**Hand-over after the visit to a builder of automatic bagging machines**

An operator now opens each bag by hand and carries it to the filling station. The customer wants a module on his machine that opens and places the bags. He would take 40 a year.

**Work**
- Side-gusseted film bags, offered flat: 300 to 380 mm wide, gussets unfolding to 250 mm, up to 0.4 kg. Both panels are gripped from outside. Grip points must be resettable with hand keys.
- Open the mouth at least 200 mm. At the station, bring the lips to 90 mm or less for the machine's clamps.
- Carry the bag at least 700 mm along the machine, then at least 250 mm away from the mounting face.
- At the station the machine also slides a liner of 165 mm flat width on to the module, about 200 mm up the slope from the bag pick-up line. Hold it taut from inside, at least 50 mm deep.
- 450 bags an hour, two shifts.

**Fit**
- The mounting face leans 26.6° from vertical and looks slightly downwards. It takes 40 series profile, slot 8, M8.
- A pad 40 mm proud of that face has two M10 holes 89 mm apart, for an ISO 15552 size 100 cylinder foot.
- Room, all movement included: 1,000 wide, 2,050 long, 1,500 mm high. Mass up to 140 kg.

**Supplies**
- Clean air, 0.5 to 0.6 MPa, by an 8 mm tube.
- 24 V DC, 0.7 A at most, with all signals on one 37-pin D-sub.

**Other points**
- When the machine's stop circuit opens, every valve must lose its current and nothing heavy may drop.
- Surfaces that touch film are wiped daily and must not rust.
- Build cost: 11,000 euros at most, with no money for tooling.

# The design

**What the bag and the machine ask for**

Four moves are needed: open, carry along, carry across, and close the lips. The liner adds a fifth. At 450 bags an hour a cycle may take 8 s. The bag weighs only 4 N, so the loads come from the module's own mass and from its air cylinders.

I use a leaning frame of reference: u square to the mounting face, y along the machine, w up the slope.

**1. Air drives every axis**

Each move runs between two fixed ends, which suits cylinders. The alternative for the long travel is a motor and belt. The head weighs about 17 kg (estimate). Bringing it to 0.7 m/s in 0.2 s takes 60 N, or 42 W at the end. The supply gives 24 V × 0.7 A = 17 W. Servo axes would also strain the cost limit. Ten valve coils of 1 W fit the supply.

**2. The beam swings across instead of sliding**

A straight slide would need a 250 mm stroke and two guides kept parallel over a long beam. A swing needs one shaft in two bearings and a 60 mm stroke. That stroke turns the beam 17.3°. The upper cups stand 982 mm from the shaft at the station, so they move 2 × 982 × sin 8.65° = 295 mm, 288 mm of it square to the mounting face. The price is that the bag tilts by the same 17.3°; whether the machine's clamps take the lips at that angle is still to be asked of the buyer.

The machine's pad fixes the cylinder at size 100. At 0.5 MPa it pulls 3,770 N on a lever of at least 185 mm, or 697 N·m. A second cylinder, 50 bore, has constant line pressure behind its piston. It relieves the first of part of the beam's weight and damps the return.

**3. Shaft, arms and beam**

- The shaft is C45, 40 mm thick and 1,820 long, in bearings 1,110 apart. The far arm stands 557 mm outside its bearing, so the shaft's sag there has to be tested.
- Three arms, 30 mm thick, are cranked so that their last leg runs parallel to the beam's sides. The plates then screw flat on to them.
- Keyless locks hold the arms. The beam plates line the arms up before the outer locks are tightened, so no keyways have to agree.
- The beam is three aluminium plates, 1,780 long: floor 95 × 20, front 120 × 10, back 140 × 15. They weigh 25 kg. Steel of the same thickness would weigh 73 kg and take the module from 120 to about 168 kg, over the limit.

The length allowed lets the whole traverse stay within the beam's own length, so no telescopic slide is needed.

**4. The traverse**

A rodless cylinder, 25 bore, pulls the head along a size 20 profile rail. Two-shift duty calls for a rolling guide that can be greased. Travel is 770 mm to a stop with a shock absorber. It takes 4.2 J of motion and about 2.7 J of cylinder push, against its 9 J. Two dowels, fitted in round holes, carry the blow into the beam.

**5. Two rows of cups open the bag**

Each row has four 20 mm bellows cups of about 11 N, so one row holds 44 N against the bag's 4 N. The outer cups reach 135 mm from the middle, inside a 300 mm bag's half width of 150. They sit on slotted bars, so a hex key resets them.

The upper row rises 150 mm. The lower row then rises 231 mm until the cups meet, and the last 19 mm of its 250 stroke squeezes the bellows. When it returns, the mouth stands 231 mm open. At the station a second cylinder, hung on the lift's yoke, lowers the upper lip 150 mm and leaves 81 mm between the free cups. Vacuum can shorten each bellows by 10 mm, which makes it 101 mm, so this lowering stroke must grow by at least 11 mm.

**6. Four fingers hold the liner**

Two parallel grippers sit on the head above the rows. With the beam swung out, their fingers stand about 200 mm up the slope from where the cups meet. Closed, the blades span 82 × 76 mm, a girth of 316 mm. The liner's girth is 330. Fully spread they would reach 344, so the liner comes taut before the jaws reach their ends. The blades are 63 mm long, in hardened stainless steel.

**7. Valves ride on the head**

With the valves on the base, ten tubes would have to follow the head. Side by side, even 4 mm tubes need 40 mm, and the drag chain is 25 mm wide inside. Stacked in layers, they would rub on each other at every stroke. With four valves and two ejectors on the head, one 6 mm hose and one cable do the work. The lines cross the shaft in a free bow and run down a duct in the middle arm.

**8. What happens at a stop**

A relay on the interface board opens the return of all ten coils. The swing and traverse valves close in their middle position. A pilot-operated check valve sits directly on the swing cylinder's rear port, so at the station a torn hose doesn't let the beam down. After a stop on the way back, air trapped in its pilot line can keep this valve open. So the swing valve must be one that vents both lines in its middle position, and the cylinder's front port needs a pilot-operated check valve too, or the air behind the piston would push the beam out. That second valve takes its pilot air from the rear hose, and a tee there can catch the front hose as the cylinder tilts: the way of these lines has to be worked out.

**How it is made at 40 a year**

The cost limit rules out castings and dies, so each shape must come from plate, bar or profile.

- *Plates, arms, feet, manifolds:* 6061-T6, milled and anodised. Galleries are straight drillings, closed by a plug or a fitting where they leave the block.
- *Cheeks:* 8 mm plate. Each dowel pair has one round hole and one slot, which absorbs pitch error.
- *Bent parts:* 5052 for the lower plate and chain bracket, 304 for the cup brackets; laser-cut with inside radii.
- *Rails and cup bars:* stock 6063 profile, sawn.
- *Shaft:* turned, ground to h8, hard chromed.
- *Clamps and sleeves:* acetal, milled or turned.
- *Ejector inserts, cup stems:* brass, turned.
- *Pins, stop collar:* stainless steel 303, turned.
- *Fingers and their holders:* 17-4PH, milled and hardened; 7075, milled.
- *Bought:* cylinders, grippers, valves, bearings, locks, guide, chains, cups, fittings, switches.

**Order of assembly**

1. Fit slot nuts, base plate and the swing cylinder's foot to the rails; then the second cylinder's foot, valve block and junction box to the base plate.
2. Thread the middle arm and bearings on to the shaft; bolt the bearings down.
3. Add the outer arms, then beam floor, front and back; tighten the outer locks.
4. Pin in both swing cylinders. Fit guide, rodless cylinder and stop.
5. Bolt the carriage to the guide block and couple it to the rodless cylinder.
6. Build the head on the bench and hang it under the carriage.
7. Close the beam's drag chain, lay the lines, screw down the clamps, and fit the box lid.
8. Set throttles and switches at low pressure.

**Check against the brief**

| Target | Verdict |
|---|---|
| Bags 300 to 380 mm, 0.4 kg | met: cups span 270 mm, 44 N a row |
| Grip points resettable | met: slot nuts |
| Mouth 200 mm | met: 231 |
| Lips 90 mm or less | missed: 81 + 2 × 10 = 101 with the bellows drawn in, see section 5 |
| Along 700, across 250 mm | met: 770 and 288 |
| Liner taut, 50 mm deep, 200 mm up the slope | depth and place met: 63 and about 200; tension to be tested |
| 450 an hour, two shifts | pace to be tested: moves add up to about 7 s of 8; life open: see the guide block under the weak spots |
| Mounting face and pad | met: 26.6° lean, 40 series rails with slot 8; foot on the 40 mm pad by two M10, 89 mm apart |
| Room | met: about 900 × 1,832 × 1,320 over the full swing |
| 140 kg | met by estimate: 120; to be weighed |
| 8 mm air tube, 37-pin D-sub | met: one inlet fitting, one socket on the interface board |
| 0.7 A | met by estimate: 0.6 A at most |
| Stop | coils cut: met; no drop: missed, see section 8 and the weak spots; the beam's hold, the parting of the cup rows and the lower row's throttled way down, to be tested |
| No rust at the film | met: silicone and stainless steel |
| 11,000 euros | not costed: parts and labour have to be priced before release |

**Weak spots**

- One guide block carries the whole head. I estimate 0.6 to 1.7 million cycles; the lower figure is only 1,300 hours, or about 80 days of two 8-hour shifts. A longer block or a second one has to be worked out, unless the buyer, who hasn't been asked yet, takes it as a wear part.
- On its way home the head lands on the rodless cylinder's own cushion, which has little to spare. Its maker's limit has to be compared with 17 kg at 0.7 m/s; if it falls short, this end needs a shock absorber too.
- The rodless cylinder has 1,200 mm of stroke and uses 770.
- With its present stroke, the second upper cylinder reaches no height that the lift couldn't reach alone. It only gives the closing move its own speed setting, so it is the first candidate for a saving; the lift's stroke would then have to grow by the 11 mm of section 5 instead.
- At a stop the cups let go and the head's cylinders go where their valves rest. A lift that dropped more than 81 mm ahead of the second cylinder would make the rows collide. With the rows closed on a bag, it must not outrun the lower row at all. A hand may be between the rows too, so the valve outlet that is open without current feeds the lift's lower port: the upper row goes up and the lower one down. That they part from every position needs a test. The price is that after an air failure the upper row rises as soon as the air returns. That stays open: the air must come back only after a reset, and the buyer has to say whether his dump valve ensures it.
- If the air fails, a check valve holds the cup rows up only until a valve or ejector uses the trapped air. The two cylinders that carry the upper row each need a pilot-operated check valve at the rod-side port; the room for them has to be worked out. The lower row gets none: it sinks on its throttle, as at a stop, and such a valve could hold it up against a hand.

**Still open**

The model that follows doesn't show these changes yet, and each of them holds up its release:
- the beam's hold after a stop
- the upper row's hold without air
- the lips' gap under vacuum
- the guide block's life

design.py (build123d, millimetres) builds the pieces and their assembly, and ends with product, the parts list, where each made piece names the folder of its shop programs. Its other words: bodies: what moves as one, the first standing still; joins: how the copies of a body hold; joints: a tree, each at 0 in the pose drawn; stops: copies that meet at the end of a range; loops: pins that close a linkage; followers: pushed along until they touch; order: each copy with the way it comes from, and how far; show: about six seconds of the product at work; stands: false if it is held, hung or bolted down; mounted: what a wall, door or bench holds; along: threaded on before the wire is fixed; hosted: borne by the machine named in part_of; bends: pressed aside as the other moves; part_of: the larger machine; yearly: how many are made in a year; spec: the ratings, loads, sizes and flows of such a product; drives: what moves each axis; tools: tool points with their payload; harnesses: wires and cables with their ends, holds and runs, cut to length; tolerances: datums, sizes and fits that matter, by piece. Part 1 of 8:

FILE: design.py
"""Swing-arm bag opener and placer: a beam on three cranked arms, with a traversing head of suction cups and fingers."""

import math
from typing import NamedTuple

from build123d import *


# Places are (u, y, w) from the shaft's axis at the middle arm: u square to the base plate, y along the shaft, w up the plate.
LEAN = 26.6
PIVOT_HEIGHT = 1146  # over the head's lowest point
MACHINE = Pos(0, 0, PIVOT_HEIGHT) * Rot(0, LEAN, 0)
U, Y, W = Vector(1, 0, 0), Vector(0, 1, 0), Vector(0, 0, 1)
SIDES = (-1, 1)
UP, DOWN = (Align.CENTER, Align.CENTER, Align.MIN), (Align.CENTER, Align.CENTER, Align.MAX)


def facing(point, out, across=None):
    """A place whose z points along out, and whose x points across."""
    return Location(Plane(origin=point, x_dir=across or (U if abs(out.Y) > 0.5 else Y.cross(out)), z_dir=out))


class Screws(NamedTuple):
    """Like screws of one joint: they cross its face at the points, heads towards out; grip runs from that face to the head's seat."""

    standard: str
    d: int
    length: int
    grip: float
    out: Vector
    points: list


class Port(NamedTuple):
    d: float
    pitch: float
    depth: float


class Fitting(NamedTuple):
    """What screws into an air port: its tube leaves along z at the top, or along x at the reach from an axis that lies so high."""

    piece: str
    port: Port
    tube: float
    flats: float
    body: float
    height: float
    reach: float = 0
    axis: float = 0

    def mouth(self):
        return facing((self.reach, 0, self.axis), U) if self.reach else Pos(0, 0, self.height)


class Chain(NamedTuple):
    """A drag chain: from its first pin at start it runs along x, bends towards z over so many pins, and comes back."""

    name: str
    start: Location
    width: float
    height: float
    pitch: float
    wall: float
    straight: int
    bent: int
    links: int
    closing: int  # the pin at which the lengths from its two ends are joined

    def bends(self, travel=0):
        """The angle at each pin when the moving end has gone so far along x."""
        first = self.straight + travel / (2 * self.pitch)
        return [180 / self.bent * max(0, min(1, k + 1 - first, first + self.bent - k)) for k in range(self.links + 1)]

    def places(self):
        """The fixed end link, the links between, and the moving end link."""
        places = [self.start * Pos(-self.pitch, 0, 0)]
        for bend in self.bends():
            places.append(places[-1] * Pos(self.pitch, 0, 0) * Rot(0, -bend, 0))
        return places


class Packing(NamedTuple):
    """What seals and guides a cylinder: seal, magnet and wear ring round its piston, and a seal and a bush in the gland of its rod."""

    name: str
    bore: float
    piston: float
    cord: float
    pistons_at: list  # their middles
    rod: float = 0
    bush: tuple = ()  # its outside and its length
    glands_at: list = ()  # where the rods leave; z points inward

    def lanes(self, k):
        """Where the seal's groove (-1), the magnet's (0) or the wear ring's (1) begins on each piston."""
        return [at * Pos(0, 0, k * RING_PITCH * self.piston - SEAL_WIDTH * self.cord / 2) for at in self.pistons_at]


# ---- Standard parts
CAP, BUTTON, SUNK, BOLT, GRUB = "ISO4762", "ISO7380", "ISO10642", "ISO4017", "ISO4026"
SCREW_NAME = {CAP: "Cap screw", BUTTON: "Button screw", SUNK: "Countersunk screw", BOLT: "Hexagon bolt", GRUB: "Set screw"}
PITCH = {3: 0.5, 4: 0.7, 5: 0.8, 6: 1, 8: 1.25, 10: 1.5, 14: 2}
CLEARANCE = {3: 3.4, 4: 4.5, 5: 5.5, 6: 6.6, 8: 9, 10: 11}
CORE = {3: 2.5, 4: 3.3, 5: 4.2, 6: 5, 8: 6.8, 10: 8.5, 14: 12}
COUNTERBORE = {3: 6, 4: 8, 5: 9.5, 6: 11, 8: 14, 10: 18}
CAP_HEAD = {3: 5.5, 4: 7, 5: 8.5, 6: 10, 8: 13, 10: 16}
CAP_KEY = {3: 2.5, 4: 3, 5: 4, 6: 5, 8: 6, 10: 8}
SMALL_KEY = {3: 2, 4: 2.5, 5: 3, 6: 4, 8: 4}
M5_PORT, G18_PORT, G14_PORT = Port(5, 0.8, 4), Port(9.73, 0.907, 6), Port(13.16, 1.337, 8)  # M5, and ISO 228 G1/8 and G1/4
RUN = 0.05  # play of a pin or rod in its bore
PISTON_PLAY = 0.3  # between a piston or rod and its housing, where a wear ring or a bush guides
SEAL_DEPTH, SEAL_WIDTH, GLAND_LIP, GLAND_BUSH = 0.85, 1.15, 0.75, 2.5  # in cords: an O-ring's groove, and from the gland's face to that groove and to the bush
RING_PITCH = 0.3  # from ring to ring, as a share of the piston's length
GROOVE_WIDTH, GROOVE_CAVITY, GROOVE_LIP, GROOVE_DEPTH = 5.2, 6.5, 1, 4.5  # T-grooves for the reed switches of all cylinders
SWITCH_LENGTH, SWITCH_SCREW, SWITCH_LEAD = 25, -8.5, 2.6
CROSSING = 3  # a drilling runs so far past the middle of the one it meets
ROUND = 0.3  # the lead-in of a seat for a pin or bush
EDGE_BREAK, LIP_ROUND = 0.25, 0.5  # the chamfer on milled edges, and the radius at the mouths of a profile's slots
STRAIGHT_4, STRAIGHT_6 = Fitting("Fitting M5", M5_PORT, 4, 10, 9.4, 16.7), Fitting("Fitting G18", G18_PORT, 6, 13, 12.4, 19)
STRAIGHT_8, RUN_TEE = Fitting("Inlet fitting", G18_PORT, 8, 14, 13.8, 21), Fitting("Run tee", G18_PORT, 6, 13, 12.8, 37, 21, 16)
ELBOW_4, ELBOW_6 = Fitting("Elbow", M5_PORT, 4, 8, 10.5, 17.5, 18.5, 12), Fitting("Elbow G18", G18_PORT, 6, 13, 12.8, 20.4, 21, 14)
LONG_ELBOW_6, TWIN_ELBOW_4, TWIN_PITCH = Fitting("Long elbow G18", G18_PORT, 6, 13, 12.8, 34.4, 21, 28), Fitting("Twin elbow", M5_PORT, 4, 8, 10.5, 28.5, 18.5, 23), 11
REDUCER_3, SLIDE_THROTTLE = Fitting("Manifold fitting", G18_PORT, 3, 13, 10, 17), Fitting("Slide throttle", G18_PORT, 4, 13, 15, 40, 27, 13.5)
ELBOW_3, CHECK_VALVE = Fitting("Vacuum elbow", M5_PORT, 3, 8, 8, 13.5, 17, 9.5), Fitting("Check valve", G18_PORT, 6, 13, 12.4, 28)
THROTTLE_M5, THROTTLE_G18 = Fitting("Throttle M5", M5_PORT, 4, 8, 10, 31, 18, 10.5), Fitting("Throttle G18", G18_PORT, 6, 13, 15, 40, 27, 13.5)
THROTTLE_G14, HOLDING_VALVE = Fitting("Throttle G14", G14_PORT, 6, 19, 18, 54, 30, 18.5), Fitting("Holding valve", G18_PORT, 6, 13, 15, 46, 27, 13.5)
SILENCER_G18, SILENCER_G14 = Fitting("Silencer G18", G18_PORT, 0, 13, 11, 7), Fitting("Silencer G14", G14_PORT, 0, 16, 14, 8)
BLANKING_PLUG, EXHAUST_THROTTLE = Fitting("Blanking plug", M5_PORT, 0, 2.5, 8, 3), Fitting("Exhaust throttle", G18_PORT, 0, 13, 11, 12)
SILENCER_M5, GALLERY_PLUG = Fitting("Silencer M5", M5_PORT, 0, 8, 7, 12), Fitting("Gallery plug", G18_PORT, 0, 5, G18_PORT.d, 0)
VACUUM_SWITCH = Fitting("Vacuum switch", M5_PORT, 0, 10, 9.6, 11)
HOSE, TUBE, VACUUM_TUBE, LEAD, HEAD_CABLE, HEAD_LEAD, THREE_LEADS = 6, 4, 3, 3, 6.4, 2.4, 5  # diameters of the lines
HOSE_BORES = {HOSE: 4, TUBE: 2.5, VACUUM_TUBE: 2}
CLAMP_WIDTH, CLAMP_HEIGHT, CLAMP_PINCH = 10, 9, 0.2
CLIP_WIDTH, CLIP_BAND, CLIP_GRIP, CLIP_SCREW = 10, 1.2, 2.6, 8  # nylon P-clips; the screw stands so far from the line's side

# ---- Base
PILLOW_HEIGHT, PILLOW_LENGTH, PILLOW_WIDTH, PILLOW_FOOT, PILLOW_BOLTS = 49.2, 184, 54, 18, 137  # UCP208
PILLOW_HUB, PILLOW_BODY, PILLOW_RING, PILLOW_RING_LENGTH, PILLOW_RING_SHORT, PILLOW_GRUB = 48.8, 35, 51.8, 49.2, 19, 22.5
PILLOW_SPAN, PILLOW_WASHER = 1110, 2.5
BASE_LENGTH, BASE_HEIGHT, BASE_THICK, BASE_CORNER = 1224, 250, 22, 5
BASE_Y, BASE_TOP = -236.5, 101
BASE_FACE = -PILLOW_HEIGHT
RAIL_FACE = BASE_FACE - BASE_THICK
RAIL_SIZE, RAIL_LENGTH, RAIL_W = 40, 1140, (60, -140)  # 40 series profile, slot 8
RAIL_SLOT, RAIL_LIP, RAIL_SLOT_DEPTH, RAIL_CAVITY, RAIL_WEB = 8, 4.5, 12.2, 20, 3
RAIL_CORNER, RAIL_HOLLOW, RAIL_CELL, RAIL_CELL_EDGE = 4, ((18, -8), (18, 8), (11, 8), (5, 14), (-5, 14), (-11, 8)), (5.5, 5.5, 1.5), 5
BASE_AT = Pos(BASE_FACE, BASE_Y, BASE_TOP - BASE_HEIGHT / 2)
RAILS_AT = [Pos(RAIL_FACE - RAIL_SIZE / 2, BASE_Y, w) for w in RAIL_W]
PILLOWS_AT = [facing((BASE_FACE, BASE_Y + s * PILLOW_SPAN / 2, 0), U, W * s) for s in SIDES]

# ---- Valves of swing and traverse, on a block behind the shaft
PORTING_Y, PORTING_LENGTH, PORTING_WIDTH, PORTING_HEIGHT = -340, 80, 54, 20
GALLERY_D, GALLERY_PITCH, DRILLING_D, EXHAUST_D, RING_SEAT, RING_DEPTH = 8, 18, 5, 6, 9, 1.15
PORT_DEPTH, EXHAUST_DEPTH, FEED_DEPTHS = 11, 27, (11, PORTING_WIDTH / 2, 11)
SPOOL_BODY, SPOOL_WIDTH, SPOOL_HEIGHT, SPOOL_COVER, SPOOL_PILOTS, SPOOL_SOCKET = 60, 18, 27, 12, 42, 8
SPOOL_D, SPOOL_AXIS, SPOOL_PITCH, SPOOL_WINDOW, SPOOL_STROKE, SPOOL_OUTLETS = 8, 12, 8, 4, 4, 19
PORTING_AT = Pos(BASE_FACE + PORTING_HEIGHT / 2, PORTING_Y, 0)
SPOOLS_AT = [PORTING_AT * facing((0, 0, s * PORTING_WIDTH / 2), W * s, Y) for s in SIDES]
SPOOL_FEEDS = [at * Pos(2 * k * SPOOL_PITCH, 0, 0) for at in SPOOLS_AT for k in (-1, 0, 1)]
SPOOL_PORTS = [at * Pos(s * SPOOL_OUTLETS / 2, 0, SPOOL_HEIGHT) for at in SPOOLS_AT for s in SIDES]
SPOOL_PLUG = facing((-SPOOL_BODY / 2 - SPOOL_PILOTS - SPOOL_SOCKET, 0, SPOOL_AXIS), -U)
GALLERY_PORTS = [PORTING_AT * facing((0, s * PORTING_LENGTH / 2, 0), Y * s, -W) for s in SIDES]
EXHAUST_PORTS = [port * Pos(s * GALLERY_PITCH, 0, 0) for port in GALLERY_PORTS for s in SIDES]

# ---- Junction box with the interface board, behind the shaft; its x runs along the shaft and its y up the plate
BOX_Y, BOX_LENGTH, BOX_WIDTH, BOX_HEIGHT, BOX_WALL, BOX_FLOOR, BOX_CORNER, LID_THICK = -640, 200, 116, 24, 8, 3, 7, 3
BOX_AT = facing((BASE_FACE, BOX_Y, 0), U, Y)
BOARD_THICK, POST_D, POST_HEIGHT, NOTCH_FLOOR = 1.6, 4.2, 6, 4
BOARD_X, BOARD_Y, BOARD_HOLE = (-90, 65), (-22, 47), 3.2
BOARD_MIDDLE, SUB_D_WIDTH = sum(BOARD_X) / 2, 70  # the host's cable plugs on a 37-pin D-sub, IEC 60807-3
POST_ROWS, POST_PITCH = (-4, 41), (71.5, 88)
BOARD_POSTS = [(BOARD_MIDDLE + k * POST_PITCH[0], POST_ROWS[0]) for k in (-1, 0, 1)] + [(BOARD_MIDDLE + s * POST_PITCH[1] / 2, POST_ROWS[1]) for s in SIDES]
BOARD_AT, LID_AT = BOX_AT * Pos(0, 0, POST_HEIGHT), BOX_AT * Pos(0, 0, BOX_HEIGHT)
GLAND_PORT, GLAND_HEIGHT, GLAND_AXIS, GLAND_FIRST, GLAND_PITCH, GLAND_FLATS = Port(12, 1.5, 7), 21, 12, -75, 23, 15
SIDE_GLANDS = ("swing back", "swing out", "balance", "traverse stop", "traverse home", "head cable")
END_GLANDS = {"swing valve": 10, "traverse valve": 10 + GLAND_PITCH}
GLANDS = {
    **{name: facing((GLAND_FIRST + k * GLAND_PITCH, -BOX_WIDTH / 2, GLAND_AXIS), -Y, W) for k, name in enumerate(SIDE_GLANDS)},
    **{name: facing((BOX_LENGTH / 2, y, GLAND_AXIS), U) for name, y in END_GLANDS.items()},
}
SUB_D_DEPTH, SUB_D_LOCKS, MICRO_FIT_PEGS, MICRO_FIT_PEG_DEPTH, MICRO_FIT_PEG = 9.12, 63.5, 19.7, 4.6, 3  # where the two large sockets lock into the board

# ---- Shaft, arms and beam
SHAFT_D, SHAFT_LENGTH, SHAFT_CHAMFER = 40, 1820, 1
LOCK_SLEEVE, LOCK_REACH, LOCK_FLANGE, LOCK_THICK, LOCK_RING, LOCK_CIRCLE, LOCK_SCREWS = 53, 25, 75, 20, 7, 59, 8
LOCK_CONE, LOCK_NUT = (43, 48), 11
ARM_WIDTH, ARM_THICK, ARM_UPPER, ARM_BEND, ARM_FILLET = 95, 30, 276, 30, 9
BEAM_LENGTH, BEAM_U, BEAM_BOTTOM = 1780, 350, -464
FRONT_THICK, FRONT_HEIGHT, FLOOR_THICK, BACK_THICK, BACK_HEIGHT = 10, 120, 20, 15, 140
ARM_Y = [k * (BEAM_LENGTH - ARM_THICK) / 2 for k in (-1, 0, 1)]
ARM_FRONT, ARM_BACK, ARM_FOOT = BEAM_U - ARM_WIDTH / 2, BEAM_U + ARM_WIDTH / 2, BEAM_BOTTOM + FLOOR_THICK
BEAM_FRONT, BEAM_BACK = ARM_FRONT - FRONT_THICK, ARM_BACK + BACK_THICK
ARM_WAYS = [(-W).rotate(Axis.Y, -k * ARM_BEND) for k in (2, 1, 0)]
ARM_ELBOW = ARM_WAYS[0] * ARM_UPPER
ARM_WRIST = ARM_ELBOW + ARM_WAYS[1] * ((BEAM_U - ARM_ELBOW.X) / ARM_WAYS[1].X)
DOWEL_D, DOWEL_TIGHT, DOWEL_LENGTH, DOWEL_HOLE, ARM_DOWEL_U, ARM_FOOT_SCREWS = 5, 4.98, 16, 10, 363, 40
ARM_DOWELS_AT = [Pos(ARM_DOWEL_U, y, ARM_FOOT - DOWEL_LENGTH / 2) for y in ARM_Y]
SEAM_W, SEAM_FIRST, SEAM_PITCH, ARM_SCREW_W = BEAM_BOTTOM + FLOOR_THICK / 2, 26, 206, -384
SEAM_Y = [s * (SEAM_FIRST + k * SEAM_PITCH) for s in SIDES for k in range(5)]
ARMS_AT = [Pos(0, y, 0) for y in ARM_Y]
LOCKS_AT = [facing((0, y + s * ARM_THICK / 2, 0), Y * s) for y, s in zip(ARM_Y, (-1, -1, 1))]
FRONT_AT, FLOOR_AT, BACK_AT = (Pos(u, 0, BEAM_BOTTOM) for u in (ARM_FRONT - FRONT_THICK / 2, BEAM_U, ARM_BACK + BACK_THICK / 2))

# ---- Swing cylinder, on ISO 15552 size 100 mountings
SWING_Y = -420
FOOT_SIDE, FOOT_BOLTS, FOOT_PAD, FOOT_PLATE, FOOT_HEIGHT, FOOT_LUG, FOOT_ROOT, FOOT_RECESS = 110, 89, 10, 15, 41, 20, 28, 20
EYE_WIDTH, EYE_PIN, BUSH_D, BUSH_LENGTH = 60, 20, 23, 25
FOOT_CORNER, PAD_CORNER = 8, 10
FOOT_FILLET = 8.5
EYE_PIN_ENDS, FORK_PIN_END, CLEVIS_PIN_ENDS = (19, 1.3, 4), (15.2, 1.1, 4), (14, 1.1, 5)  # root and width of the clip's groove (DIN 471), and the pin's overhang
PIN_CHAMFER, SHIM = 0.5, 1
FORK_WIDTH, FORK_GAP, FORK_W, FORK_PIN_HEAD, FORK_DOWEL = 75, 25, -400, 20, 12
TIP_RELIEF_D, TIP_RELIEF_IN, TIP_RELIEF_DEPTH = 16, 3, 6  # in the floor's edge, behind the fork's lower screws
SWING_BORE, SWING_STROKE, SWING_SIDE, SWING_CAP, SWING_PISTON, SWING_ROD, SWING_SHOULDER = 100, 60, 113.5, 21, 25, 20, 260
SWING_BODY, SWING_GROOVE = 2 * SWING_CAP + SWING_PISTON + SWING_STROKE, 22
SWING_SPIGOT, SWING_SPIGOT_BORE = 6, 30  # the end cushions' length, and the room for the rod's gland
ROD_END_PIN, ROD_END_REACH, ROD_END_HEAD, ROD_END_BALL, ROD_END_THREAD, ROD_END_ENGAGED = 16, 64, 40, 28.6, 16, 22  # ISO 8139, M16 x 1.5
JAM_NUT = 8
EYE_W = RAIL_W[1] - RAIL_SIZE / 2 - FOOT_BOLTS / 2
SWING_TAIL, SWING_TIP = Vector(RAIL_FACE + FOOT_HEIGHT, SWING_Y, EYE_W), Vector(BEAM_FRONT - FOOT_HEIGHT, SWING_Y, FORK_W)
SWING_WAY, SWING_PINS = (SWING_TIP - SWING_TAIL).normalized(), (SWING_TIP - SWING_TAIL).length
EYE_AT, FORK_AT = facing((RAIL_FACE, SWING_Y, EYE_W), U), facing((BEAM_FRONT, SWING_Y, FORK_W), -U)
SWING_AT = facing(SWING_TAIL, SWING_WAY)
TIP_RELIEFS = [(TIP_RELIEF_IN - (ARM_WIDTH + TIP_RELIEF_D) / 2, SWING_Y + s * FOOT_BOLTS / 2) for s in SIDES]
SWING_PORTS = [
    SWING_AT * facing((0, SWING_SIDE / 2, FOOT_HEIGHT + z), Y, -W) * Rot(0, 0, aim) for z, aim in ((SWING_CAP / 2, 45), (SWING_BODY - SWING_CAP / 2, 40))
]
SWING_SWITCHES = [SWING_AT * facing((-SWING_SIDE / 2, s * SWING_GROOVE, FOOT_HEIGHT + (SWING_BODY + s * SWING_STROKE) / 2), -U, -W) for s in SIDES]
PILOT_TEE_BRANCH, PILOT_TEE_REACH = 10, 21
PILOT_TEE_AT = SWING_PORTS[1] * facing((THROTTLE_G18.reach, 0, THROTTLE_G18.axis), U, W)

# ---- Cushion cylinder: line pressure behind its piston takes most of the beam's weight, and its throttle damps the way back
CUSHION_Y, CUSHION_W = -51.5, (-108, -358)
CLEVIS_HEIGHT, CLEVIS_LENGTH, CLEVIS_WIDTH, CLEVIS_GAP, CLEVIS_FLOOR, CLEVIS_EDGE, CLEVIS_CROWN, CLEVIS_CORNER = 45, 50, 34, 22.4, 6, 14, 10, 12
CUSHION_BORE, CUSHION_STROKE, CUSHION_OUT, CUSHION_PISTON = 50, 75, 2, 22  # stroke and piston's place
CUSHION_CAP_D, CUSHION_CAP, CUSHION_BARREL, CUSHION_BOSS, CUSHION_NOSE, CUSHION_TANG = 57, 25, 53, 45, 33, 18
CUSHION_ROD, CUSHION_SHOULDER, CUSHION_CRIMP = 20, 266, 129
BAND_Z, BAND_WIDTH, BAND_THICK, SADDLE_WIDTH, SADDLE_HEIGHT = 52, 14, 0.6, 12, 11
CUSHION_FRONT = CUSHION_TANG + 2 * CUSHION_CAP + CUSHION_STROKE + CUSHION_PISTON
CUSHION_TAIL = Vector(BASE_FACE + CLEVIS_HEIGHT, CUSHION_Y, CUSHION_W[0])
CUSHION_TIP = Vector(BEAM_FRONT - CLEVIS_HEIGHT, CUSHION_Y, CUSHION_W[1])
CUSHION_WAY, CUSHION_PINS = (CUSHION_TIP - CUSHION_TAIL).normalized(), (CUSHION_TIP - CUSHION_TAIL).length
CUSHION_AT = facing(CUSHION_TAIL, CUSHION_WAY)
CLEVISES_AT = [facing((BASE_FACE, CUSHION_Y, CUSHION_W[0]), U, -W), facing((BEAM_FRONT, CUSHION_Y, CUSHION_W[1]), -U, -W)]
CUSHION_PORTS = [CUSHION_AT * facing((CUSHION_CAP_D / 2 - 2, 0, z), U, -Y) for z in (CUSHION_TANG + CUSHION_CAP / 2, CUSHION_FRONT - CUSHION_CAP / 2)]
BAND_PLUG = Pos(0, -CUSHION_CAP_D / 2 - 5, CUSHION_FRONT + 30)
ROD_ENDS_AT = [facing(SWING_TIP, SWING_WAY), facing(CUSHION_TIP, CUSHION_WAY)]
JAM_NUTS_AT = [ROD_ENDS_AT[k] * Pos(0, 0, -ROD_END_REACH - n * JAM_NUT) for k, n in ((0, 1), (1, 1), (1, 2))]

# ---- Traverse
HEAD_Y, HEAD_WIDTH, TRAVERSE = 720, 96, 770
GUIDE_U, GUIDE_HEIGHT, GUIDE_RAIL_WIDTH, GUIDE_RAIL_HEIGHT, GUIDE_PITCH = 324.5, 28, 20, 15.5, 60
GUIDE_LENGTH, GUIDE_HOLES = 1360, 23
BLOCK_WIDTH, BLOCK_BODY, BLOCK_FLANGE, BLOCK_STEEL, BLOCK_LENGTH, BLOCK_HOLES = 60, 42, 13, 48, 69, (49, 32)
RODLESS_STROKE, RODLESS_END, RODLESS_CAP, RODLESS_W, RODLESS_BORE, RODLESS_AXIS = 1200, 100, 27, -427, 25, 30
RODLESS_CAP_SIZE, RODLESS_BARREL_SIZE, SLIDER_LENGTH, SLIDER_HEIGHT, SLIDER_THICK = (67.5, 60), (51, 56), 120, 64, 26
RODLESS_SLOT, RODLESS_HEAD, RODLESS_PISTON = 4, 15, 2 * (RODLESS_END - RODLESS_CAP)
MAGNET_D, MAGNET_LENGTH, MAGNET_SEAT = 8, 12, 8  # it lies along the piston's flank, under the switches' groove
MAGNET_AT = facing((RODLESS_AXIS, 0, MAGNET_SEAT), Y, W)
SEAL_STRIP, COVER_STRIP = (RODLESS_AXIS + 12, -4, 7), (RODLESS_BARREL_SIZE[0], 4, 10)  # each steel band's place across the barrel, its lift in the slider and its width
STRIP_THICK, STRIP_RAMP, STRIP_HELD, STRIP_ROOM = 0.15, (32, 56), 10, 0.4
RODLESS_Y, RODLESS_LENGTH = HEAD_Y - RODLESS_STROKE / 2, RODLESS_STROKE + 2 * RODLESS_END
MOUNT_THICK, MOUNT_WIDTH, MOUNT_HEIGHT, MOUNT_TOP, MOUNT_PITCH = 8, 40, 80, -381, 608
MOUNT_Y = [RODLESS_Y + k * MOUNT_PITCH for k in (-1, 0, 1)]
RODLESS_U = BEAM_BACK + MOUNT_THICK
CARRIAGE_FRONT, CARRIAGE_STEP, CARRIAGE_BACK, CARRIAGE_THICK, CARRIAGE_RISE = 277, 421, 490, 40, 31
CARRIAGE_TOP = BEAM_BOTTOM - GUIDE_HEIGHT
CARRIAGE_BOTTOM = CARRIAGE_TOP - CARRIAGE_THICK
DRIVE_THICK, DRIVE_HEIGHT = 20, RODLESS_W + SLIDER_HEIGHT / 2 - CARRIAGE_BOTTOM
DRIVE_HOLES, DRIVE_HOLE, DRIVE_HOLE_DEPTH = (20, 38), 4, 8
STOP_THICK, STOP_WIDTH, STOP_HEIGHT, STOP_BOTTOM, STOP_SCREWS = 20, 40, 110, -528, (20, 24)
COLLAR_LENGTH, COLLAR_D, COLLAR_FLATS, COLLAR_NUT = 20, 16, 17, 8
BUFFER_W, BUFFER_D, BUFFER_PITCH, BUFFER_LENGTH, BUFFER_STROKE, BUFFER_NOSE = -515, 12, 1, 72, 10, 17
STOP_FACE = HEAD_Y - HEAD_WIDTH / 2 - TRAVERSE
STOP_U, STOP_Y = BEAM_FRONT - STOP_THICK / 2, STOP_FACE - COLLAR_LENGTH - STOP_WIDTH / 2
CHAIN_U, CHAIN_WIDTH, CHAIN_HEIGHT, CHAIN_PITCH, CHAIN_WALL, CHAIN_SHOE = 380, 36, 24, 32, 2.5, 1.5
CHAIN_Y, CHAIN_SCREWS = 366, 14
GUIDE_AT, BLOCK_AT = facing((GUIDE_U, RODLESS_Y, BEAM_BOTTOM), -W), facing((GUIDE_U, HEAD_Y, BEAM_BOTTOM), -W)
RODLESS_AT, SLIDER_AT = Pos(RODLESS_U, RODLESS_Y, RODLESS_W), Pos(RODLESS_U, HEAD_Y, RODLESS_W)
RODLESS_PORT_U, RODLESS_PORT_W, RODLESS_ELBOW = 56.5, -22, 22
RODLESS_PORTS = [RODLESS_AT * facing((RODLESS_PORT_U, s * RODLESS_LENGTH / 2, RODLESS_PORT_W), Y * s, (-U).rotate(Axis.Y, RODLESS_ELBOW)) for s in SIDES]
RODLESS_SWITCHES = [
    facing((RODLESS_U + RODLESS_AXIS / 2, y, RODLESS_W + RODLESS_BARREL_SIZE[1] / 2), W, Y * s) for y, s in zip((HEAD_Y, HEAD_Y - TRAVERSE), SIDES)
]
MOUNTS_AT = [Pos(BEAM_BACK + MOUNT_THICK / 2, y, MOUNT_TOP) for y in MOUNT_Y]
CARRIAGE_AT, DRIVE_AT = Pos(CARRIAGE_FRONT, HEAD_Y, CARRIAGE_BOTTOM), Pos(CARRIAGE_BACK + DRIVE_THICK / 2, HEAD_Y, CARRIAGE_BOTTOM)
STOP_AT = Pos(STOP_U, STOP_Y, STOP_BOTTOM)
STOP_DOWELS_AT = [  # they take the carriage's blow
    facing((BEAM_FRONT - DOWEL_LENGTH / 2, STOP_Y + (k - 0.5) * STOP_SCREWS[0], SEAM_W + k * STOP_SCREWS[1]), U) for k in range(2)
]
STOP_DOWEL_ZONE = 0.02  # both holes stay round to bear it, and each pair is reamed in one holding to this position
COLLAR_AT = facing((STOP_U, STOP_FACE - COLLAR_LENGTH, BUFFER_W), Y)
BUFFER_AT = facing((STOP_U, STOP_FACE + BUFFER_STROKE - 1 - BUFFER_NOSE, BUFFER_W), Y)  # the collar stops the carriage 1 before the stroke ends
CHAIN_AT = facing((CHAIN_U, CHAIN_Y, BEAM_BOTTOM - CHAIN_SHOE - CHAIN_HEIGHT / 2), -W, Y)
BEAM_CHAIN = Chain("Beam chain", CHAIN_AT, CHAIN_WIDTH, CHAIN_HEIGHT, CHAIN_PITCH, CHAIN_WALL, straight=14, bent=5, links=21, closing=21)
CHAIN_ENDS = [BEAM_CHAIN.places()[k] for k in (0, -1)]
CHAIN_FEET = [[(end * Pos(CHAIN_PITCH / 2, s * CHAIN_SCREWS / 2, -CHAIN_HEIGHT / 2 - CHAIN_SHOE)).position for s in SIDES] for end in CHAIN_ENDS]

# ---- The way of the lines from the base to the beam's chain
# Each line has its lane in a clamp: so far from the screw, and so thick.
MAIN_LANES = {"far hose": (24.5, HOSE), "near hose": (15.5, HOSE), "head hose": (6.5, HOSE), "head cable": (-7, HEAD_CABLE), "traverse home": (-16, LEAD), "traverse stop": (-23, LEAD)}
CABLE_LANES = {"head cable": (18, HEAD_CABLE), "traverse home": (11.5, LEAD), "traverse stop": (6.5, LEAD), "balance": (-6.5, LEAD), "swing out": (-11.5, LEAD), "swing back": (-16.5, LEAD)}
CHAIN_LANES = {"head hose": (7, HOSE), "head cable": (-7, HEAD_CABLE)}
MAIN_CLAMP, CABLE_CLAMP, CHAIN_CLAMP = 58, 48, 28
DUCT_WIDTH, DUCT_DEPTH, DUCT_START, DUCT_CORNER, WINDOW_W = 59, 12, 60, 7, (-400, -358)
ARM_KNEES = [ARM_WAYS[0] * DUCT_START, ARM_ELBOW, ARM_WRIST]
DUCT_FLOOR = DUCT_DEPTH - ARM_THICK / 2
RISER_HEIGHT, BOW_Y, BOW_W, BOW_RELIEF, BOW_FLARE = 10.5, -165, -56, 3, 13  # a riser and a flared relief keep the lines from chafing at both ends of their bow
ARM_CLAMPS = ((0, 110), (1, 45), (1, 175))  # the leg of the duct, and how far along it
BASE_RISER_AT = facing((BASE_FACE, BOW_Y, BOW_W), U, W)
MAIN_CLAMPS_AT = [
    BASE_RISER_AT * Pos(0, 0, RISER_HEIGHT),
    *[facing(ARM_KNEES[k] + ARM_WAYS[k] * far + Y * DUCT_FLOOR, -Y, ARM_WAYS[k].cross(Y)) for k, far in ARM_CLAMPS],
]
CABLE_CLAMP_FIRST, CABLE_CLAMP_PITCH, CABLE_CLAMP_W = -543, 135, -123
CABLE_CLAMPS_AT = [facing((BASE_FACE, CABLE_CLAMP_FIRST + k * CABLE_CLAMP_PITCH, CABLE_CLAMP_W), U, W) for k in range(3)]
RISERS_AT = [end * facing((x, 0, -CHAIN_HEIGHT / 2 - CHAIN_SHOE), W, Y) for end, x in zip(CHAIN_ENDS, (0, CHAIN_PITCH))]
CHAIN_CLAMPS_AT = [at * Pos(0, 0, RISER_HEIGHT) for at in RISERS_AT]
FLOOR_SLOT_Y, FLOOR_SLOT_LENGTH, FLOOR_SLOT_WIDTH = 194, 56, 28
FLOOR_CLIP_U, FLOOR_CLIP_PITCH = 335, 180
FLOOR_CLIPS_AT = [Pos(FLOOR_CLIP_U, k * FLOOR_CLIP_PITCH, ARM_FOOT) for k in (-3, -2, -1, 1, 2, 3, 4)]
HOSE_CLIPS_AT = [*FLOOR_CLIPS_AT, CABLE_CLAMPS_AT[2] * Rot(0, 0, -90) * Pos(-CLIP_SCREW - HOSE / 2, 0, CLAMP_HEIGHT)]
LEAD_CLIP_Y, LEAD_CLIP_W = -185, CABLE_CLAMP_W + CABLE_LANES["balance"][0]
LEAD_CLIP_AT = facing((BASE_FACE, LEAD_CLIP_Y, LEAD_CLIP_W), U, W)
STOP_CLIP, HOME_CLIPS, SWING_CLIP, SLIDE_CLIPS = 60, 125, 67.5, 90  # from a switch to its first slot clip, and from clip to clip
SLOT_CLIPS_AT = [RODLESS_SWITCHES[1] * Pos(STOP_CLIP, 0, 0), *[RODLESS_SWITCHES[0] * Pos(k * HOME_CLIPS, 0, 0) for k in range(1, 6)], SWING_SWITCHES[1] * Pos(SWING_CLIP, 0, 0)]
SLEEVE_D, SLEEVE_BORE, SLEEVE_FLANGE, SLEEVE_LIP, SLEEVE_TIGHT = 12, 8, 15, 1.5, 0.1
BARB_D, BARB_TIP, BARB_RAMP, BARB_LENGTH = 12.5, 11.3, 1.5, 2  # it springs out behind the wall
HOSE_SLEEVE_W, LEAD_SLEEVE_W, LEAD_SLEEVE_Y = -434, -372, (42, 62)
SLEEVES_AT = [facing((BEAM_BACK, (port * ELBOW_6.mouth()).position.Y, HOSE_SLEEVE_W), U) for port in RODLESS_PORTS] + [facing((BEAM_BACK, y, LEAD_SLEEVE_W), U) for y in LEAD_SLEEVE_Y]

# ---- Head frame
HEAD_TOP, HEAD_FRONT, HEAD_BACK = -540, 113, 333
CHEEK_THICK, CHEEK_HEIGHT, CHEEK_SHOULDER, CHEEK_FOOT, NOTCH_WIDTH, NOTCH_DEPTH = 8, 251, 41, (203, 303), 20, 41
PLATE_THICK, TOP_PLATE_BACK, SPINE_LENGTH, HANGER_THICK = 10, 216, 307, 25
SPINE_BACK = CARRIAGE_FRONT
SPINE_FRONT, SPINE_U, TOP_W = SPINE_BACK - PLATE_THICK, SPINE_BACK - PLATE_THICK / 2, HEAD_TOP - PLATE_THICK / 2
SPINE_FIRST, SPINE_PITCH = -576, 70
TOP_HOLES, TOP_DOWELS, HANGER_HOLES = [(119, TOP_W), (209, TOP_W)], [(135, TOP_W), (194, TOP_W)], [(317, TOP_W)]
SPINE_HOLES = [(SPINE_U, SPINE_FIRST - k * SPINE_PITCH) for k in range(4)]
SPINE_DOWELS = [(SPINE_U, SPINE_FIRST - k * SPINE_PITCH) for k in (0.5, 2.5)]
DOWEL_SLOT = 6  # in a cheek, the second dowel of each pair stands in a slot that points at the first
DOWEL_SLOTS = [facing((u - HEAD_FRONT, 0, w - HEAD_TOP), Y, along) for (u, w), along in ((TOP_DOWELS[1], U), (SPINE_DOWELS[1], W))]
CHEEK_Y = [HEAD_Y + s * HEAD_WIDTH / 2 for s in SIDES]
SHEET, SHEET_BEND = 2, 2
SHELF_TOP = CHAIN_FEET[1][0].Z
SHELF_ROOT, SHELF_START, SHELF_KNEE, SHELF_END, SHELF_DEPTH, SHELF_TIP = 280, 336, 353, 397, 41, 17
SHELF_WIDTH, SHELF_THICK, SHELF_BEND = 60, 3, 3
CHEEKS_AT = [Pos(HEAD_FRONT, y + s * CHEEK_THICK / 2, HEAD_TOP) for y, s in zip(CHEEK_Y, SIDES)]
TOP_PLATE_AT, SPINE_AT = Pos(HEAD_FRONT, HEAD_Y, HEAD_TOP), Pos(SPINE_U, HEAD_Y, HEAD_TOP)
HANGER_AT, SHELF_AT = Pos((SPINE_BACK + HEAD_BACK) / 2, HEAD_Y, CARRIAGE_BOTTOM), Pos(SHELF_ROOT, CHEEK_Y[0], SHELF_TOP)
DOWELS_AT = [facing((u, y - s * DOWEL_LENGTH / 2, w), Y * s) for y, s in zip(CHEEK_Y, SIDES) for u, w in TOP_DOWELS + SPINE_DOWELS]

# ---- Lift and pick cylinders, ISO 21287 size 25
LIFT_U, LIFT_SIDE, LIFT_HOLES, LIFT_BORE, LIFT_STROKE, LIFT_CAP, LIFT_PISTON = 134, 39.5, 26, 25, 150, 12, 15
LIFT_ROD, LIFT_GUIDE, YOKE_SIDE, YOKE_THICK, YOKE_GAP, YOKE_POCKET = 10, 6, 38, 9, 6, 5
POCKET_U, POCKET_SIZE, ROD_SLOT_LENGTH, ROD_SLOT_SHIFT = 124, (66, 46, 5.5), 72, 12
LIFT_BODY = 2 * LIFT_CAP + LIFT_PISTON + LIFT_STROKE
LIFT_YOKE = HEAD_TOP - YOKE_GAP - LIFT_STROKE
PICK_REAR = LIFT_YOKE - YOKE_THICK
PICK_YOKE = PICK_REAR - LIFT_BODY - YOKE_GAP
LIFT_GUIDES, LIFT_FIXINGS = ([(s * LIFT_HOLES / 2, hand * s * LIFT_HOLES / 2) for s in SIDES] for hand in (1, -1))
LIFTS_AT = [Pos(LIFT_U, HEAD_Y, w) for w in (HEAD_TOP, PICK_REAR - LIFT_BODY)]
YOKES_AT = [Pos(LIFT_U, HEAD_Y, w) for w in (LIFT_YOKE, PICK_YOKE)]
LIFT_PORTS = [
    LIFTS_AT[k] * facing((LIFT_SIDE / 2, 0, z), U, outlet)
    for k, z, outlet in ((0, LIFT_CAP / 2, Y), (0, LIFT_BODY - LIFT_CAP / 2, Y), (1, LIFT_CAP / 2, -W), (1, LIFT_BODY - LIFT_CAP / 2, Y / 5 - W))
]
LIFT_SWITCH, FRONT_SWITCH = LIFT_CAP + LIFT_PISTON / 2, 52
LIFT_SWITCHES = [LIFTS_AT[k] * facing((0, -LIFT_SIDE / 2, z), -Y, lead) for k, z, lead in ((0, LIFT_SWITCH, W), (0, LIFT_BODY - LIFT_SWITCH, -W), (1, LIFT_SWITCH, W))]
FRONT_SWITCH_AT = LIFTS_AT[1] * facing((-LIFT_SIDE / 2, 0, FRONT_SWITCH), -U, W)
PLUG_W, PLUG_LEAD, PLUG_LENGTH, PLUG_D = -739, 17, 52, 7
PLUG_SWITCH_AT = facing((LIFT_U, HEAD_Y - LIFT_SIDE / 2, PLUG_W + PLUG_LEAD), -Y, -W)

# ---- Lower slide
SLIDE_THICK, SLIDE_BODY, SLIDE_CAP, SLIDE_NOSE, SLIDE_BORE, SLIDE_STROKE, SLIDE_PISTON = 44, 320, 15, -862, 25, 250, 20
SLIDE_ROD, SLIDE_GUIDE, SLIDE_GUIDES, SLIDE_GAP, SLIDE_YOKE, SLIDE_YOKE_WIDTH, SLIDE_PORT_U = 10, 16, 64, 3.5, 12, 41, 232
SLIDE_U, SLIDE_END = SPINE_FRONT - SLIDE_THICK / 2, (SLIDE_BODY - SLIDE_STROKE - SLIDE_PISTON) / 2
SLIDE_FRONT, SLIDE_GROOVES, SLIDE_PORT_HEIGHTS = SPINE_FRONT - SLIDE_THICK, 9, (8, SLIDE_BODY - 9)
LOWER_TOP = SLIDE_NOSE - SLIDE_GAP - SLIDE_STROKE - SLIDE_YOKE
LOWER_THICK, LOWER_BEND, LOWER_FRONT, LOWER_BACK, LOWER_CORNER, TAB_WIDTH, TAB_HEIGHT = 5, 6.5, 86, 268, 4, 20, 30
SLIDE_AT, SLIDE_YOKE_AT = Pos(SLIDE_U, HEAD_Y, SLIDE_NOSE), Pos(SLIDE_U, HEAD_Y, LOWER_TOP + SLIDE_YOKE)
SLIDE_PORTS = [facing((SLIDE_PORT_U, CHEEK_Y[0], SLIDE_NOSE + z), -Y, outlet) for z, outlet in zip(SLIDE_PORT_HEIGHTS, (W, -W))]
LOWER_AT = Pos(LOWER_FRONT, HEAD_Y, LOWER_TOP)
LOOP_HEIGHT, LOOP_PITCH, LOOP_WALL, LOOP_SHOE, LOOP_W = 10, 17, 1.5, 1.5, -822
LOOP_Y, LOOP_WIDTH = HEAD_Y - 34, 16
LOOP_AT = facing((SPINE_BACK + LOOP_SHOE + LOOP_HEIGHT / 2, LOOP_Y, LOOP_W), U, W)
SLIDE_CHAIN = Chain("Slide chain", LOOP_AT, LOOP_WIDTH, LOOP_HEIGHT, LOOP_PITCH, LOOP_WALL, straight=1, bent=3, links=20, closing=3)
LOOP_ENDS = [SLIDE_CHAIN.places()[k] for k in (0, -1)]
LOOP_FEET = [(end * Pos(LOOP_PITCH / 2, 0, z)).position for end, z in zip(LOOP_ENDS, (-LOOP_HEIGHT / 2 - LOOP_SHOE, LOOP_HEIGHT / 2 + LOOP_SHOE))]
TAB_BACK = LOOP_FEET[1].X
MANIFOLD_U, MANIFOLD_WIDTH, MANIFOLD_LENGTH, MANIFOLD_HEIGHT, MANIFOLD_PITCH = 209, 32, 64, 20, 16
MANIFOLD_AT = Pos(MANIFOLD_U, HEAD_Y, LOWER_TOP - LOWER_THICK - MANIFOLD_HEIGHT / 2)
MANIFOLD_INLET = MANIFOLD_AT * facing((0, -MANIFOLD_LENGTH / 2, 0), -Y)
MANIFOLD_OUTLETS = [MANIFOLD_AT * facing((-MANIFOLD_WIDTH / 2, (k - 1.5) * MANIFOLD_PITCH, 0), -U) for k in range(4)]

# ---- Grippers
GRIPPER_U, GRIPPER_W, GRIPPER_Y, GRIPPER_HEIGHT, GRIPPER_WIDTH, GRIPPER_GUIDE = 119, -657, 38, 62, 20, 17
GRIPPER_LENGTH, JAW_STROKE = 72, 7
JAW_NECK, JAW_NECK_HEIGHT, JAW_REACH, JAW_HEIGHT, JAW_WIDTH = 12, 20.5, 30.5, 24.5, 18
GRIPPER_BORE, GRIPPER_BORE_START, GRIPPER_PISTON, GRIPPER_ROD, GRIPPER_PORT_W, GRIPPER_DUCT = 16, 40, 12, 6, (2, -10), 2.5
CAM_PIN, CAM_PIN_U, CAM_PIN_W, CAM_FORK, CAM_FORK_THICK = 3, 2.5, 14, (8, 13), 3  # the piston's fork carries a pin in a 45 degree slot of each jaw
RUNNER_NECK, RUNNER_HEAD, RUNNER_DEPTH, RUNNER_WEB, CAM_PLAY = 8, 14, (5, 12), 4, 0.2
HOLDER_LENGTH, HOLDER_HEIGHT, HOLDER_LIP, FINGER_PAD = 30, 19, 4, 14
FINGER_LENGTH, FINGER_BLADE, FINGER_THICK, FINGER_THIN, FINGER_WIDTH, FINGER_SCREWS_APART, FINGER_FILLET = 109, 63, 5, 3.5, 6, 9, 3.5
SPRING_WASHER = 3.1, 5.6, 1  # DIN 7980, under the fingers' screws
BRIDGE_FRONT, BRIDGE_HEIGHT = 136, 35
BRIDGE_WEB, BRIDGE_CORNER, BRIDGE_CHAMFER = 12, 6.5, 3
BRIDGE_TOP = GRIPPER_W - GRIPPER_HEIGHT / 2
HOLDER_BLOCK, FINGER_SEAT = HOLDER_LENGTH - FINGER_PAD, JAW_HEIGHT + HOLDER_HEIGHT - HOLDER_LIP
BRIDGE_AT = Pos(SLIDE_FRONT, HEAD_Y, BRIDGE_TOP)
GRIPPERS_AT = [Pos(GRIPPER_U, HEAD_Y + s * GRIPPER_Y, GRIPPER_W) for s in SIDES]
GRIPPER_PORTS = [at * facing((GRIPPER_LENGTH, 0, w), U, Y * -s) for at, s in zip(GRIPPERS_AT, SIDES) for w in GRIPPER_PORT_W]
JAWS_AT = [at * Rot(turn, 0, 0) for turn in (0, 180) for at in GRIPPERS_AT]
HOLDERS_AT = [at * Pos(-JAW_NECK, 0, JAW_HEIGHT) for at in JAWS_AT]
FINGERS_AT = [at * Pos(-JAW_NECK - HOLDER_BLOCK, 0, FINGER_SEAT) for at in JAWS_AT]

# ---- Cup rows; heights count from the plane midway between the rows
CUP_U, ROWS_W, CUP_GAP, CUP_Y = 64, -1020, 81, (-125, -45, 45, 125)
CUPS_MEET = CUP_GAP + LIFT_STROKE  # the lower row meets the raised upper one here; their bellows, 10 each, take the rest of the stroke, as the brackets' slots set it
SLIDE_SWITCHES = [
    SLIDE_AT * facing((-SLIDE_THICK / 2, s * SLIDE_GROOVES / 2, SLIDE_END + SLIDE_PISTON / 2 + travel), -U, W) for s, travel in zip(SIDES, (0, SLIDE_STROKE))
]
CUP_D, CUP_HEIGHT, CUP_HEX = 20, 18, 3
STEM_HEX, STEM_LENGTH, STEM_THREAD, STEM_PITCH, STEM_STUD, STEM_RELIEF, STEM_CHAMFER, STEM_TAPPED = 17, 18, 12, 1, 13, 10.5, 0.7, 7
BAR_U, BAR_SIZE, BAR_LENGTH = 95, 20, 300  # 20 series profile, slot 5
BAR_SLOT, BAR_LIP, BAR_SLOT_DEPTH, BAR_CAVITY, BAR_WEB, BAR_CORNER = 5, 1.8, 6.5, 11.5, 1.5, 1.5
CUP_BRACKET_WIDTH, CUP_BRACKET_LEG, CUP_BRACKET_HOLES, TONGUE_WIDTH, TONGUE_LENGTH = 50, 10, 40, 26, 43
CUP_BRACKET_SLOT, TONGUE_SLOT = 12, 33
ANGLE_THICK, ANGLE_WIDTH, SPACER_D, SPACERS_APART = 4, 40, 18, 40
TONGUE_FACE = CUP_GAP / 2 + CUP_HEIGHT + CUP_HEX + STEM_LENGTH
BAR_MIDDLE = TONGUE_FACE + SHEET + BAR_SIZE / 2
BAR_FRONT, BAR_BACK = BAR_U - BAR_SIZE / 2, BAR_U + BAR_SIZE / 2
BAR_W = [ROWS_W + BAR_MIDDLE, ROWS_W - BAR_MIDDLE]
ANGLE_TOP = PICK_YOKE - YOKE_THICK
SPACER_HEIGHT = BAR_W[1] - BAR_SIZE / 2 - LOWER_TOP
BARS_AT = [Pos(BAR_U, HEAD_Y, w) for w in BAR_W]
STEMS_AT = [facing((CUP_U, HEAD_Y + y, ROWS_W + s * TONGUE_FACE), W * s, U) for s in (1, -1) for y in CUP_Y]
CUP_BRACKETS_AT = [at * Pos(BAR_FRONT - CUP_U, 0, 0) for at in STEMS_AT]
ANGLE_AT = Pos(BAR_BACK, HEAD_Y, ANGLE_TOP)
SPACERS_AT = [Pos(BAR_U, HEAD_Y + s * SPACERS_APART / 2, LOWER_TOP) for s in SIDES]  # the lower tubes pass beside them

# ---- Inside the cylinders
SWING_PACKING = Packing(
    "Swing", SWING_BORE, SWING_PISTON, cord=3, pistons_at=[SWING_AT * Pos(0, 0, FOOT_HEIGHT + SWING_CAP + SWING_PISTON / 2)],
    rod=SWING_ROD, bush=(23, 12), glands_at=[SWING_AT * facing((0, 0, FOOT_HEIGHT + SWING_BODY), -W)],
)
CUSHION_PACKING = Packing(
    "Cushion", CUSHION_BORE, CUSHION_PISTON, cord=3, pistons_at=[CUSHION_AT * Pos(0, 0, CUSHION_TANG + CUSHION_CAP + CUSHION_OUT + CUSHION_PISTON / 2)],
    rod=CUSHION_ROD, bush=(23, 30), glands_at=[CUSHION_AT * facing((0, 0, CUSHION_FRONT + CUSHION_NOSE), -W)],
)
LIFT_PACKING = Packing(
    "Guided", LIFT_BORE, LIFT_PISTON, cord=2, pistons_at=[at * Pos(0, 0, YOKE_GAP + LIFT_BODY - LIFT_CAP - LIFT_PISTON / 2) for at in YOKES_AT],
    rod=LIFT_ROD, bush=(12, 6), glands_at=LIFTS_AT,
)
SLIDE_PACKING = Packing(
    "Slide", SLIDE_BORE, SLIDE_PISTON, cord=2, pistons_at=[SLIDE_AT * Pos(0, 0, SLIDE_END + SLIDE_PISTON / 2)],
    rod=SLIDE_ROD, bush=(12, 15), glands_at=[SLIDE_AT],
)
GRIPPER_PACKING = Packing(
    "Gripper", GRIPPER_BORE, GRIPPER_PISTON, cord=1.5, pistons_at=[at * facing((GRIPPER_BORE_START + GRIPPER_PISTON / 2, 0, 0), U) for at in GRIPPERS_AT],
    rod=GRIPPER_ROD, bush=(8, 13), glands_at=[at * facing((CAM_FORK[1] + JAW_STROKE + CAM_PLAY, 0, 0), U) for at in GRIPPERS_AT],
)
RODLESS_PACKING = Packing(
    "Rodless", RODLESS_BORE, RODLESS_HEAD, cord=2, pistons_at=[SLIDER_AT * facing((RODLESS_AXIS, s * (RODLESS_PISTON - RODLESS_HEAD) / 2, 0), Y * -s) for s in SIDES],
)
LIFT_BUSH, SLIDE_BUSH = (8, 25), (18, 50)  # outside and length of the guide rods' bushes
LIFT_BUSHES_AT = [at * Pos(*guide) for at in LIFTS_AT for guide in LIFT_GUIDES]
SLIDE_BUSHES_AT = [SLIDE_AT * Pos(0, s * SLIDE_GUIDES / 2, SLIDE_CAP) for s in SIDES]

# ---- The upper row's manifold, on an ear of its angle beside the pick cylinder
SPLITTER_U, SPLITTER_Y, SPLITTER_THICK, SPLITTER_WIDTH, SPLITTER_HEIGHT, SPLITTER_PITCH, SPLITTER_ROWS, SPLITTER_GALLERY = 131, 34, 20, 26, 28, 12, 13, 11

SPLITTER_AT = Pos(SPLITTER_U, HEAD_Y + SPLITTER_Y, ANGLE_TOP)
SPLITTER_OUTLETS = [SPLITTER_AT * facing((0, s * SPLITTER_PITCH / 2, SPLITTER_ROWS + t * SPLITTER_PITCH / 2), -U) for s, t in ((-1, 1), (-1, -1), (1, -1), (1, 1))]
SPLITTER_INLET = SPLITTER_AT * facing((SPLITTER_GALLERY, SPLITTER_WIDTH / 2, SPLITTER_ROWS), Y, -W)
SPLITTER_PLUGS = [SPLITTER_AT * Pos(SPLITTER_GALLERY, s * SPLITTER_PITCH / 2, SPLITTER_HEIGHT) for s in SIDES]

# ---- Head manifold between the cheeks, with a 5/2 valve for each of the head's motions; its x runs down the back plate
BANK_W, BANK_Y, BANK_LENGTH, BANK_WIDTH, BANK_HEIGHT, BANK_SCREWS, BANK_CORE = -714, HEAD_Y + 7, 144, 54, 16, (122, 45), 10
BANK_DRILLING, BANK_RING_SEAT, BANK_RING_DEPTH, BANK_OVERRUN = 3, 6, 0.75, 2
HEAD_VALVES, VALVE_FIRST, VALVE_PITCH = ("lift", "finger", "pick", "slide"), -44, 18
VALVE_BODY, VALVE_WIDTH, VALVE_HEIGHT, VALVE_COVER, VALVE_PILOT, VALVE_SCREWS = 42, 17.6, 17, 5, 19, 11
VALVE_BORE, VALVE_AXIS, VALVE_WAYS, VALVE_STROKE, VALVE_OUTLETS, VALVE_LAP = 6, 5.5, 7, 5, 22, 0.1
BANK_AT = facing((SPINE_BACK, BANK_Y, BANK_W), U)
BANK_TOP = BANK_AT * Pos(0, 0, BANK_HEIGHT)
BANK_LANES = [2 * k * VALVE_WAYS for k in (-1, 0, 1)]  # exhaust, supply, exhaust
BANK_GALLERIES = [BANK_AT * facing((-BANK_LENGTH / 2, y, BANK_HEIGHT / 2), -U) for y in BANK_LANES]
BANK_PORTS = [BANK_TOP * Pos(-BANK_SCREWS[0] / 2, y) for y in BANK_LANES]
VALVE_X = [VALVE_FIRST + k * VALVE_PITCH for k in range(len(HEAD_VALVES))]
VALVES_AT = [BANK_TOP * facing((x, 0, 0), W, Y) for x in VALVE_X]
VALVE_SPOOLS_AT = [at * facing((VALVE_STROKE / 2, 0, VALVE_AXIS), U) for at in VALVES_AT]
VALVE_PORTS = [at * facing((s * VALVE_OUTLETS / 2, -s * VALVE_PITCH / 4, VALVE_HEIGHT), W, outlet) for at, outlet in zip(VALVES_AT, (U, U, U, -U)) for s in SIDES]

# ---- In the manifold's lower end, an ejector for the upper row and one for the lower, each behind a 2/2 valve
POPPET_X, POPPET_WIDTH, POPPET_HEIGHT, POPPET_BODY, POPPET_COIL, POPPET_INLET, POPPET_SCREWS = 27, 15, 11, (0.5, 18), 12, 4, 10
POPPET_AXIS, POPPET_SEAT, POPPET_ORIFICE, POPPET_LEAD, PLUNGER_D, PLUNGER_LENGTH, PLUNGER_STROKE = 6, 11, 1.6, 20, 3.5, 14, 1
SUCTION_X, SUCTION_D, EJECTOR_FEED, INSERT_TIGHT, INSERT_LEAD = (42.5, 53.5), 7, 4, 0.035, 0.6
NOZZLE_D, NOZZLE_COLLAR, NOZZLE_LENGTH, NOZZLE_SNOUT, NOZZLE_GAP = 5.5, 6, 9, 3, 1
NOZZLE_THROAT, NOZZLE_INLET, NOZZLE_MOUTH = 0.7, ((3, 5), (1.5, 6.5)), (0.9, 1)  # drills and their depths; 23 L/min at 0.5 MPa
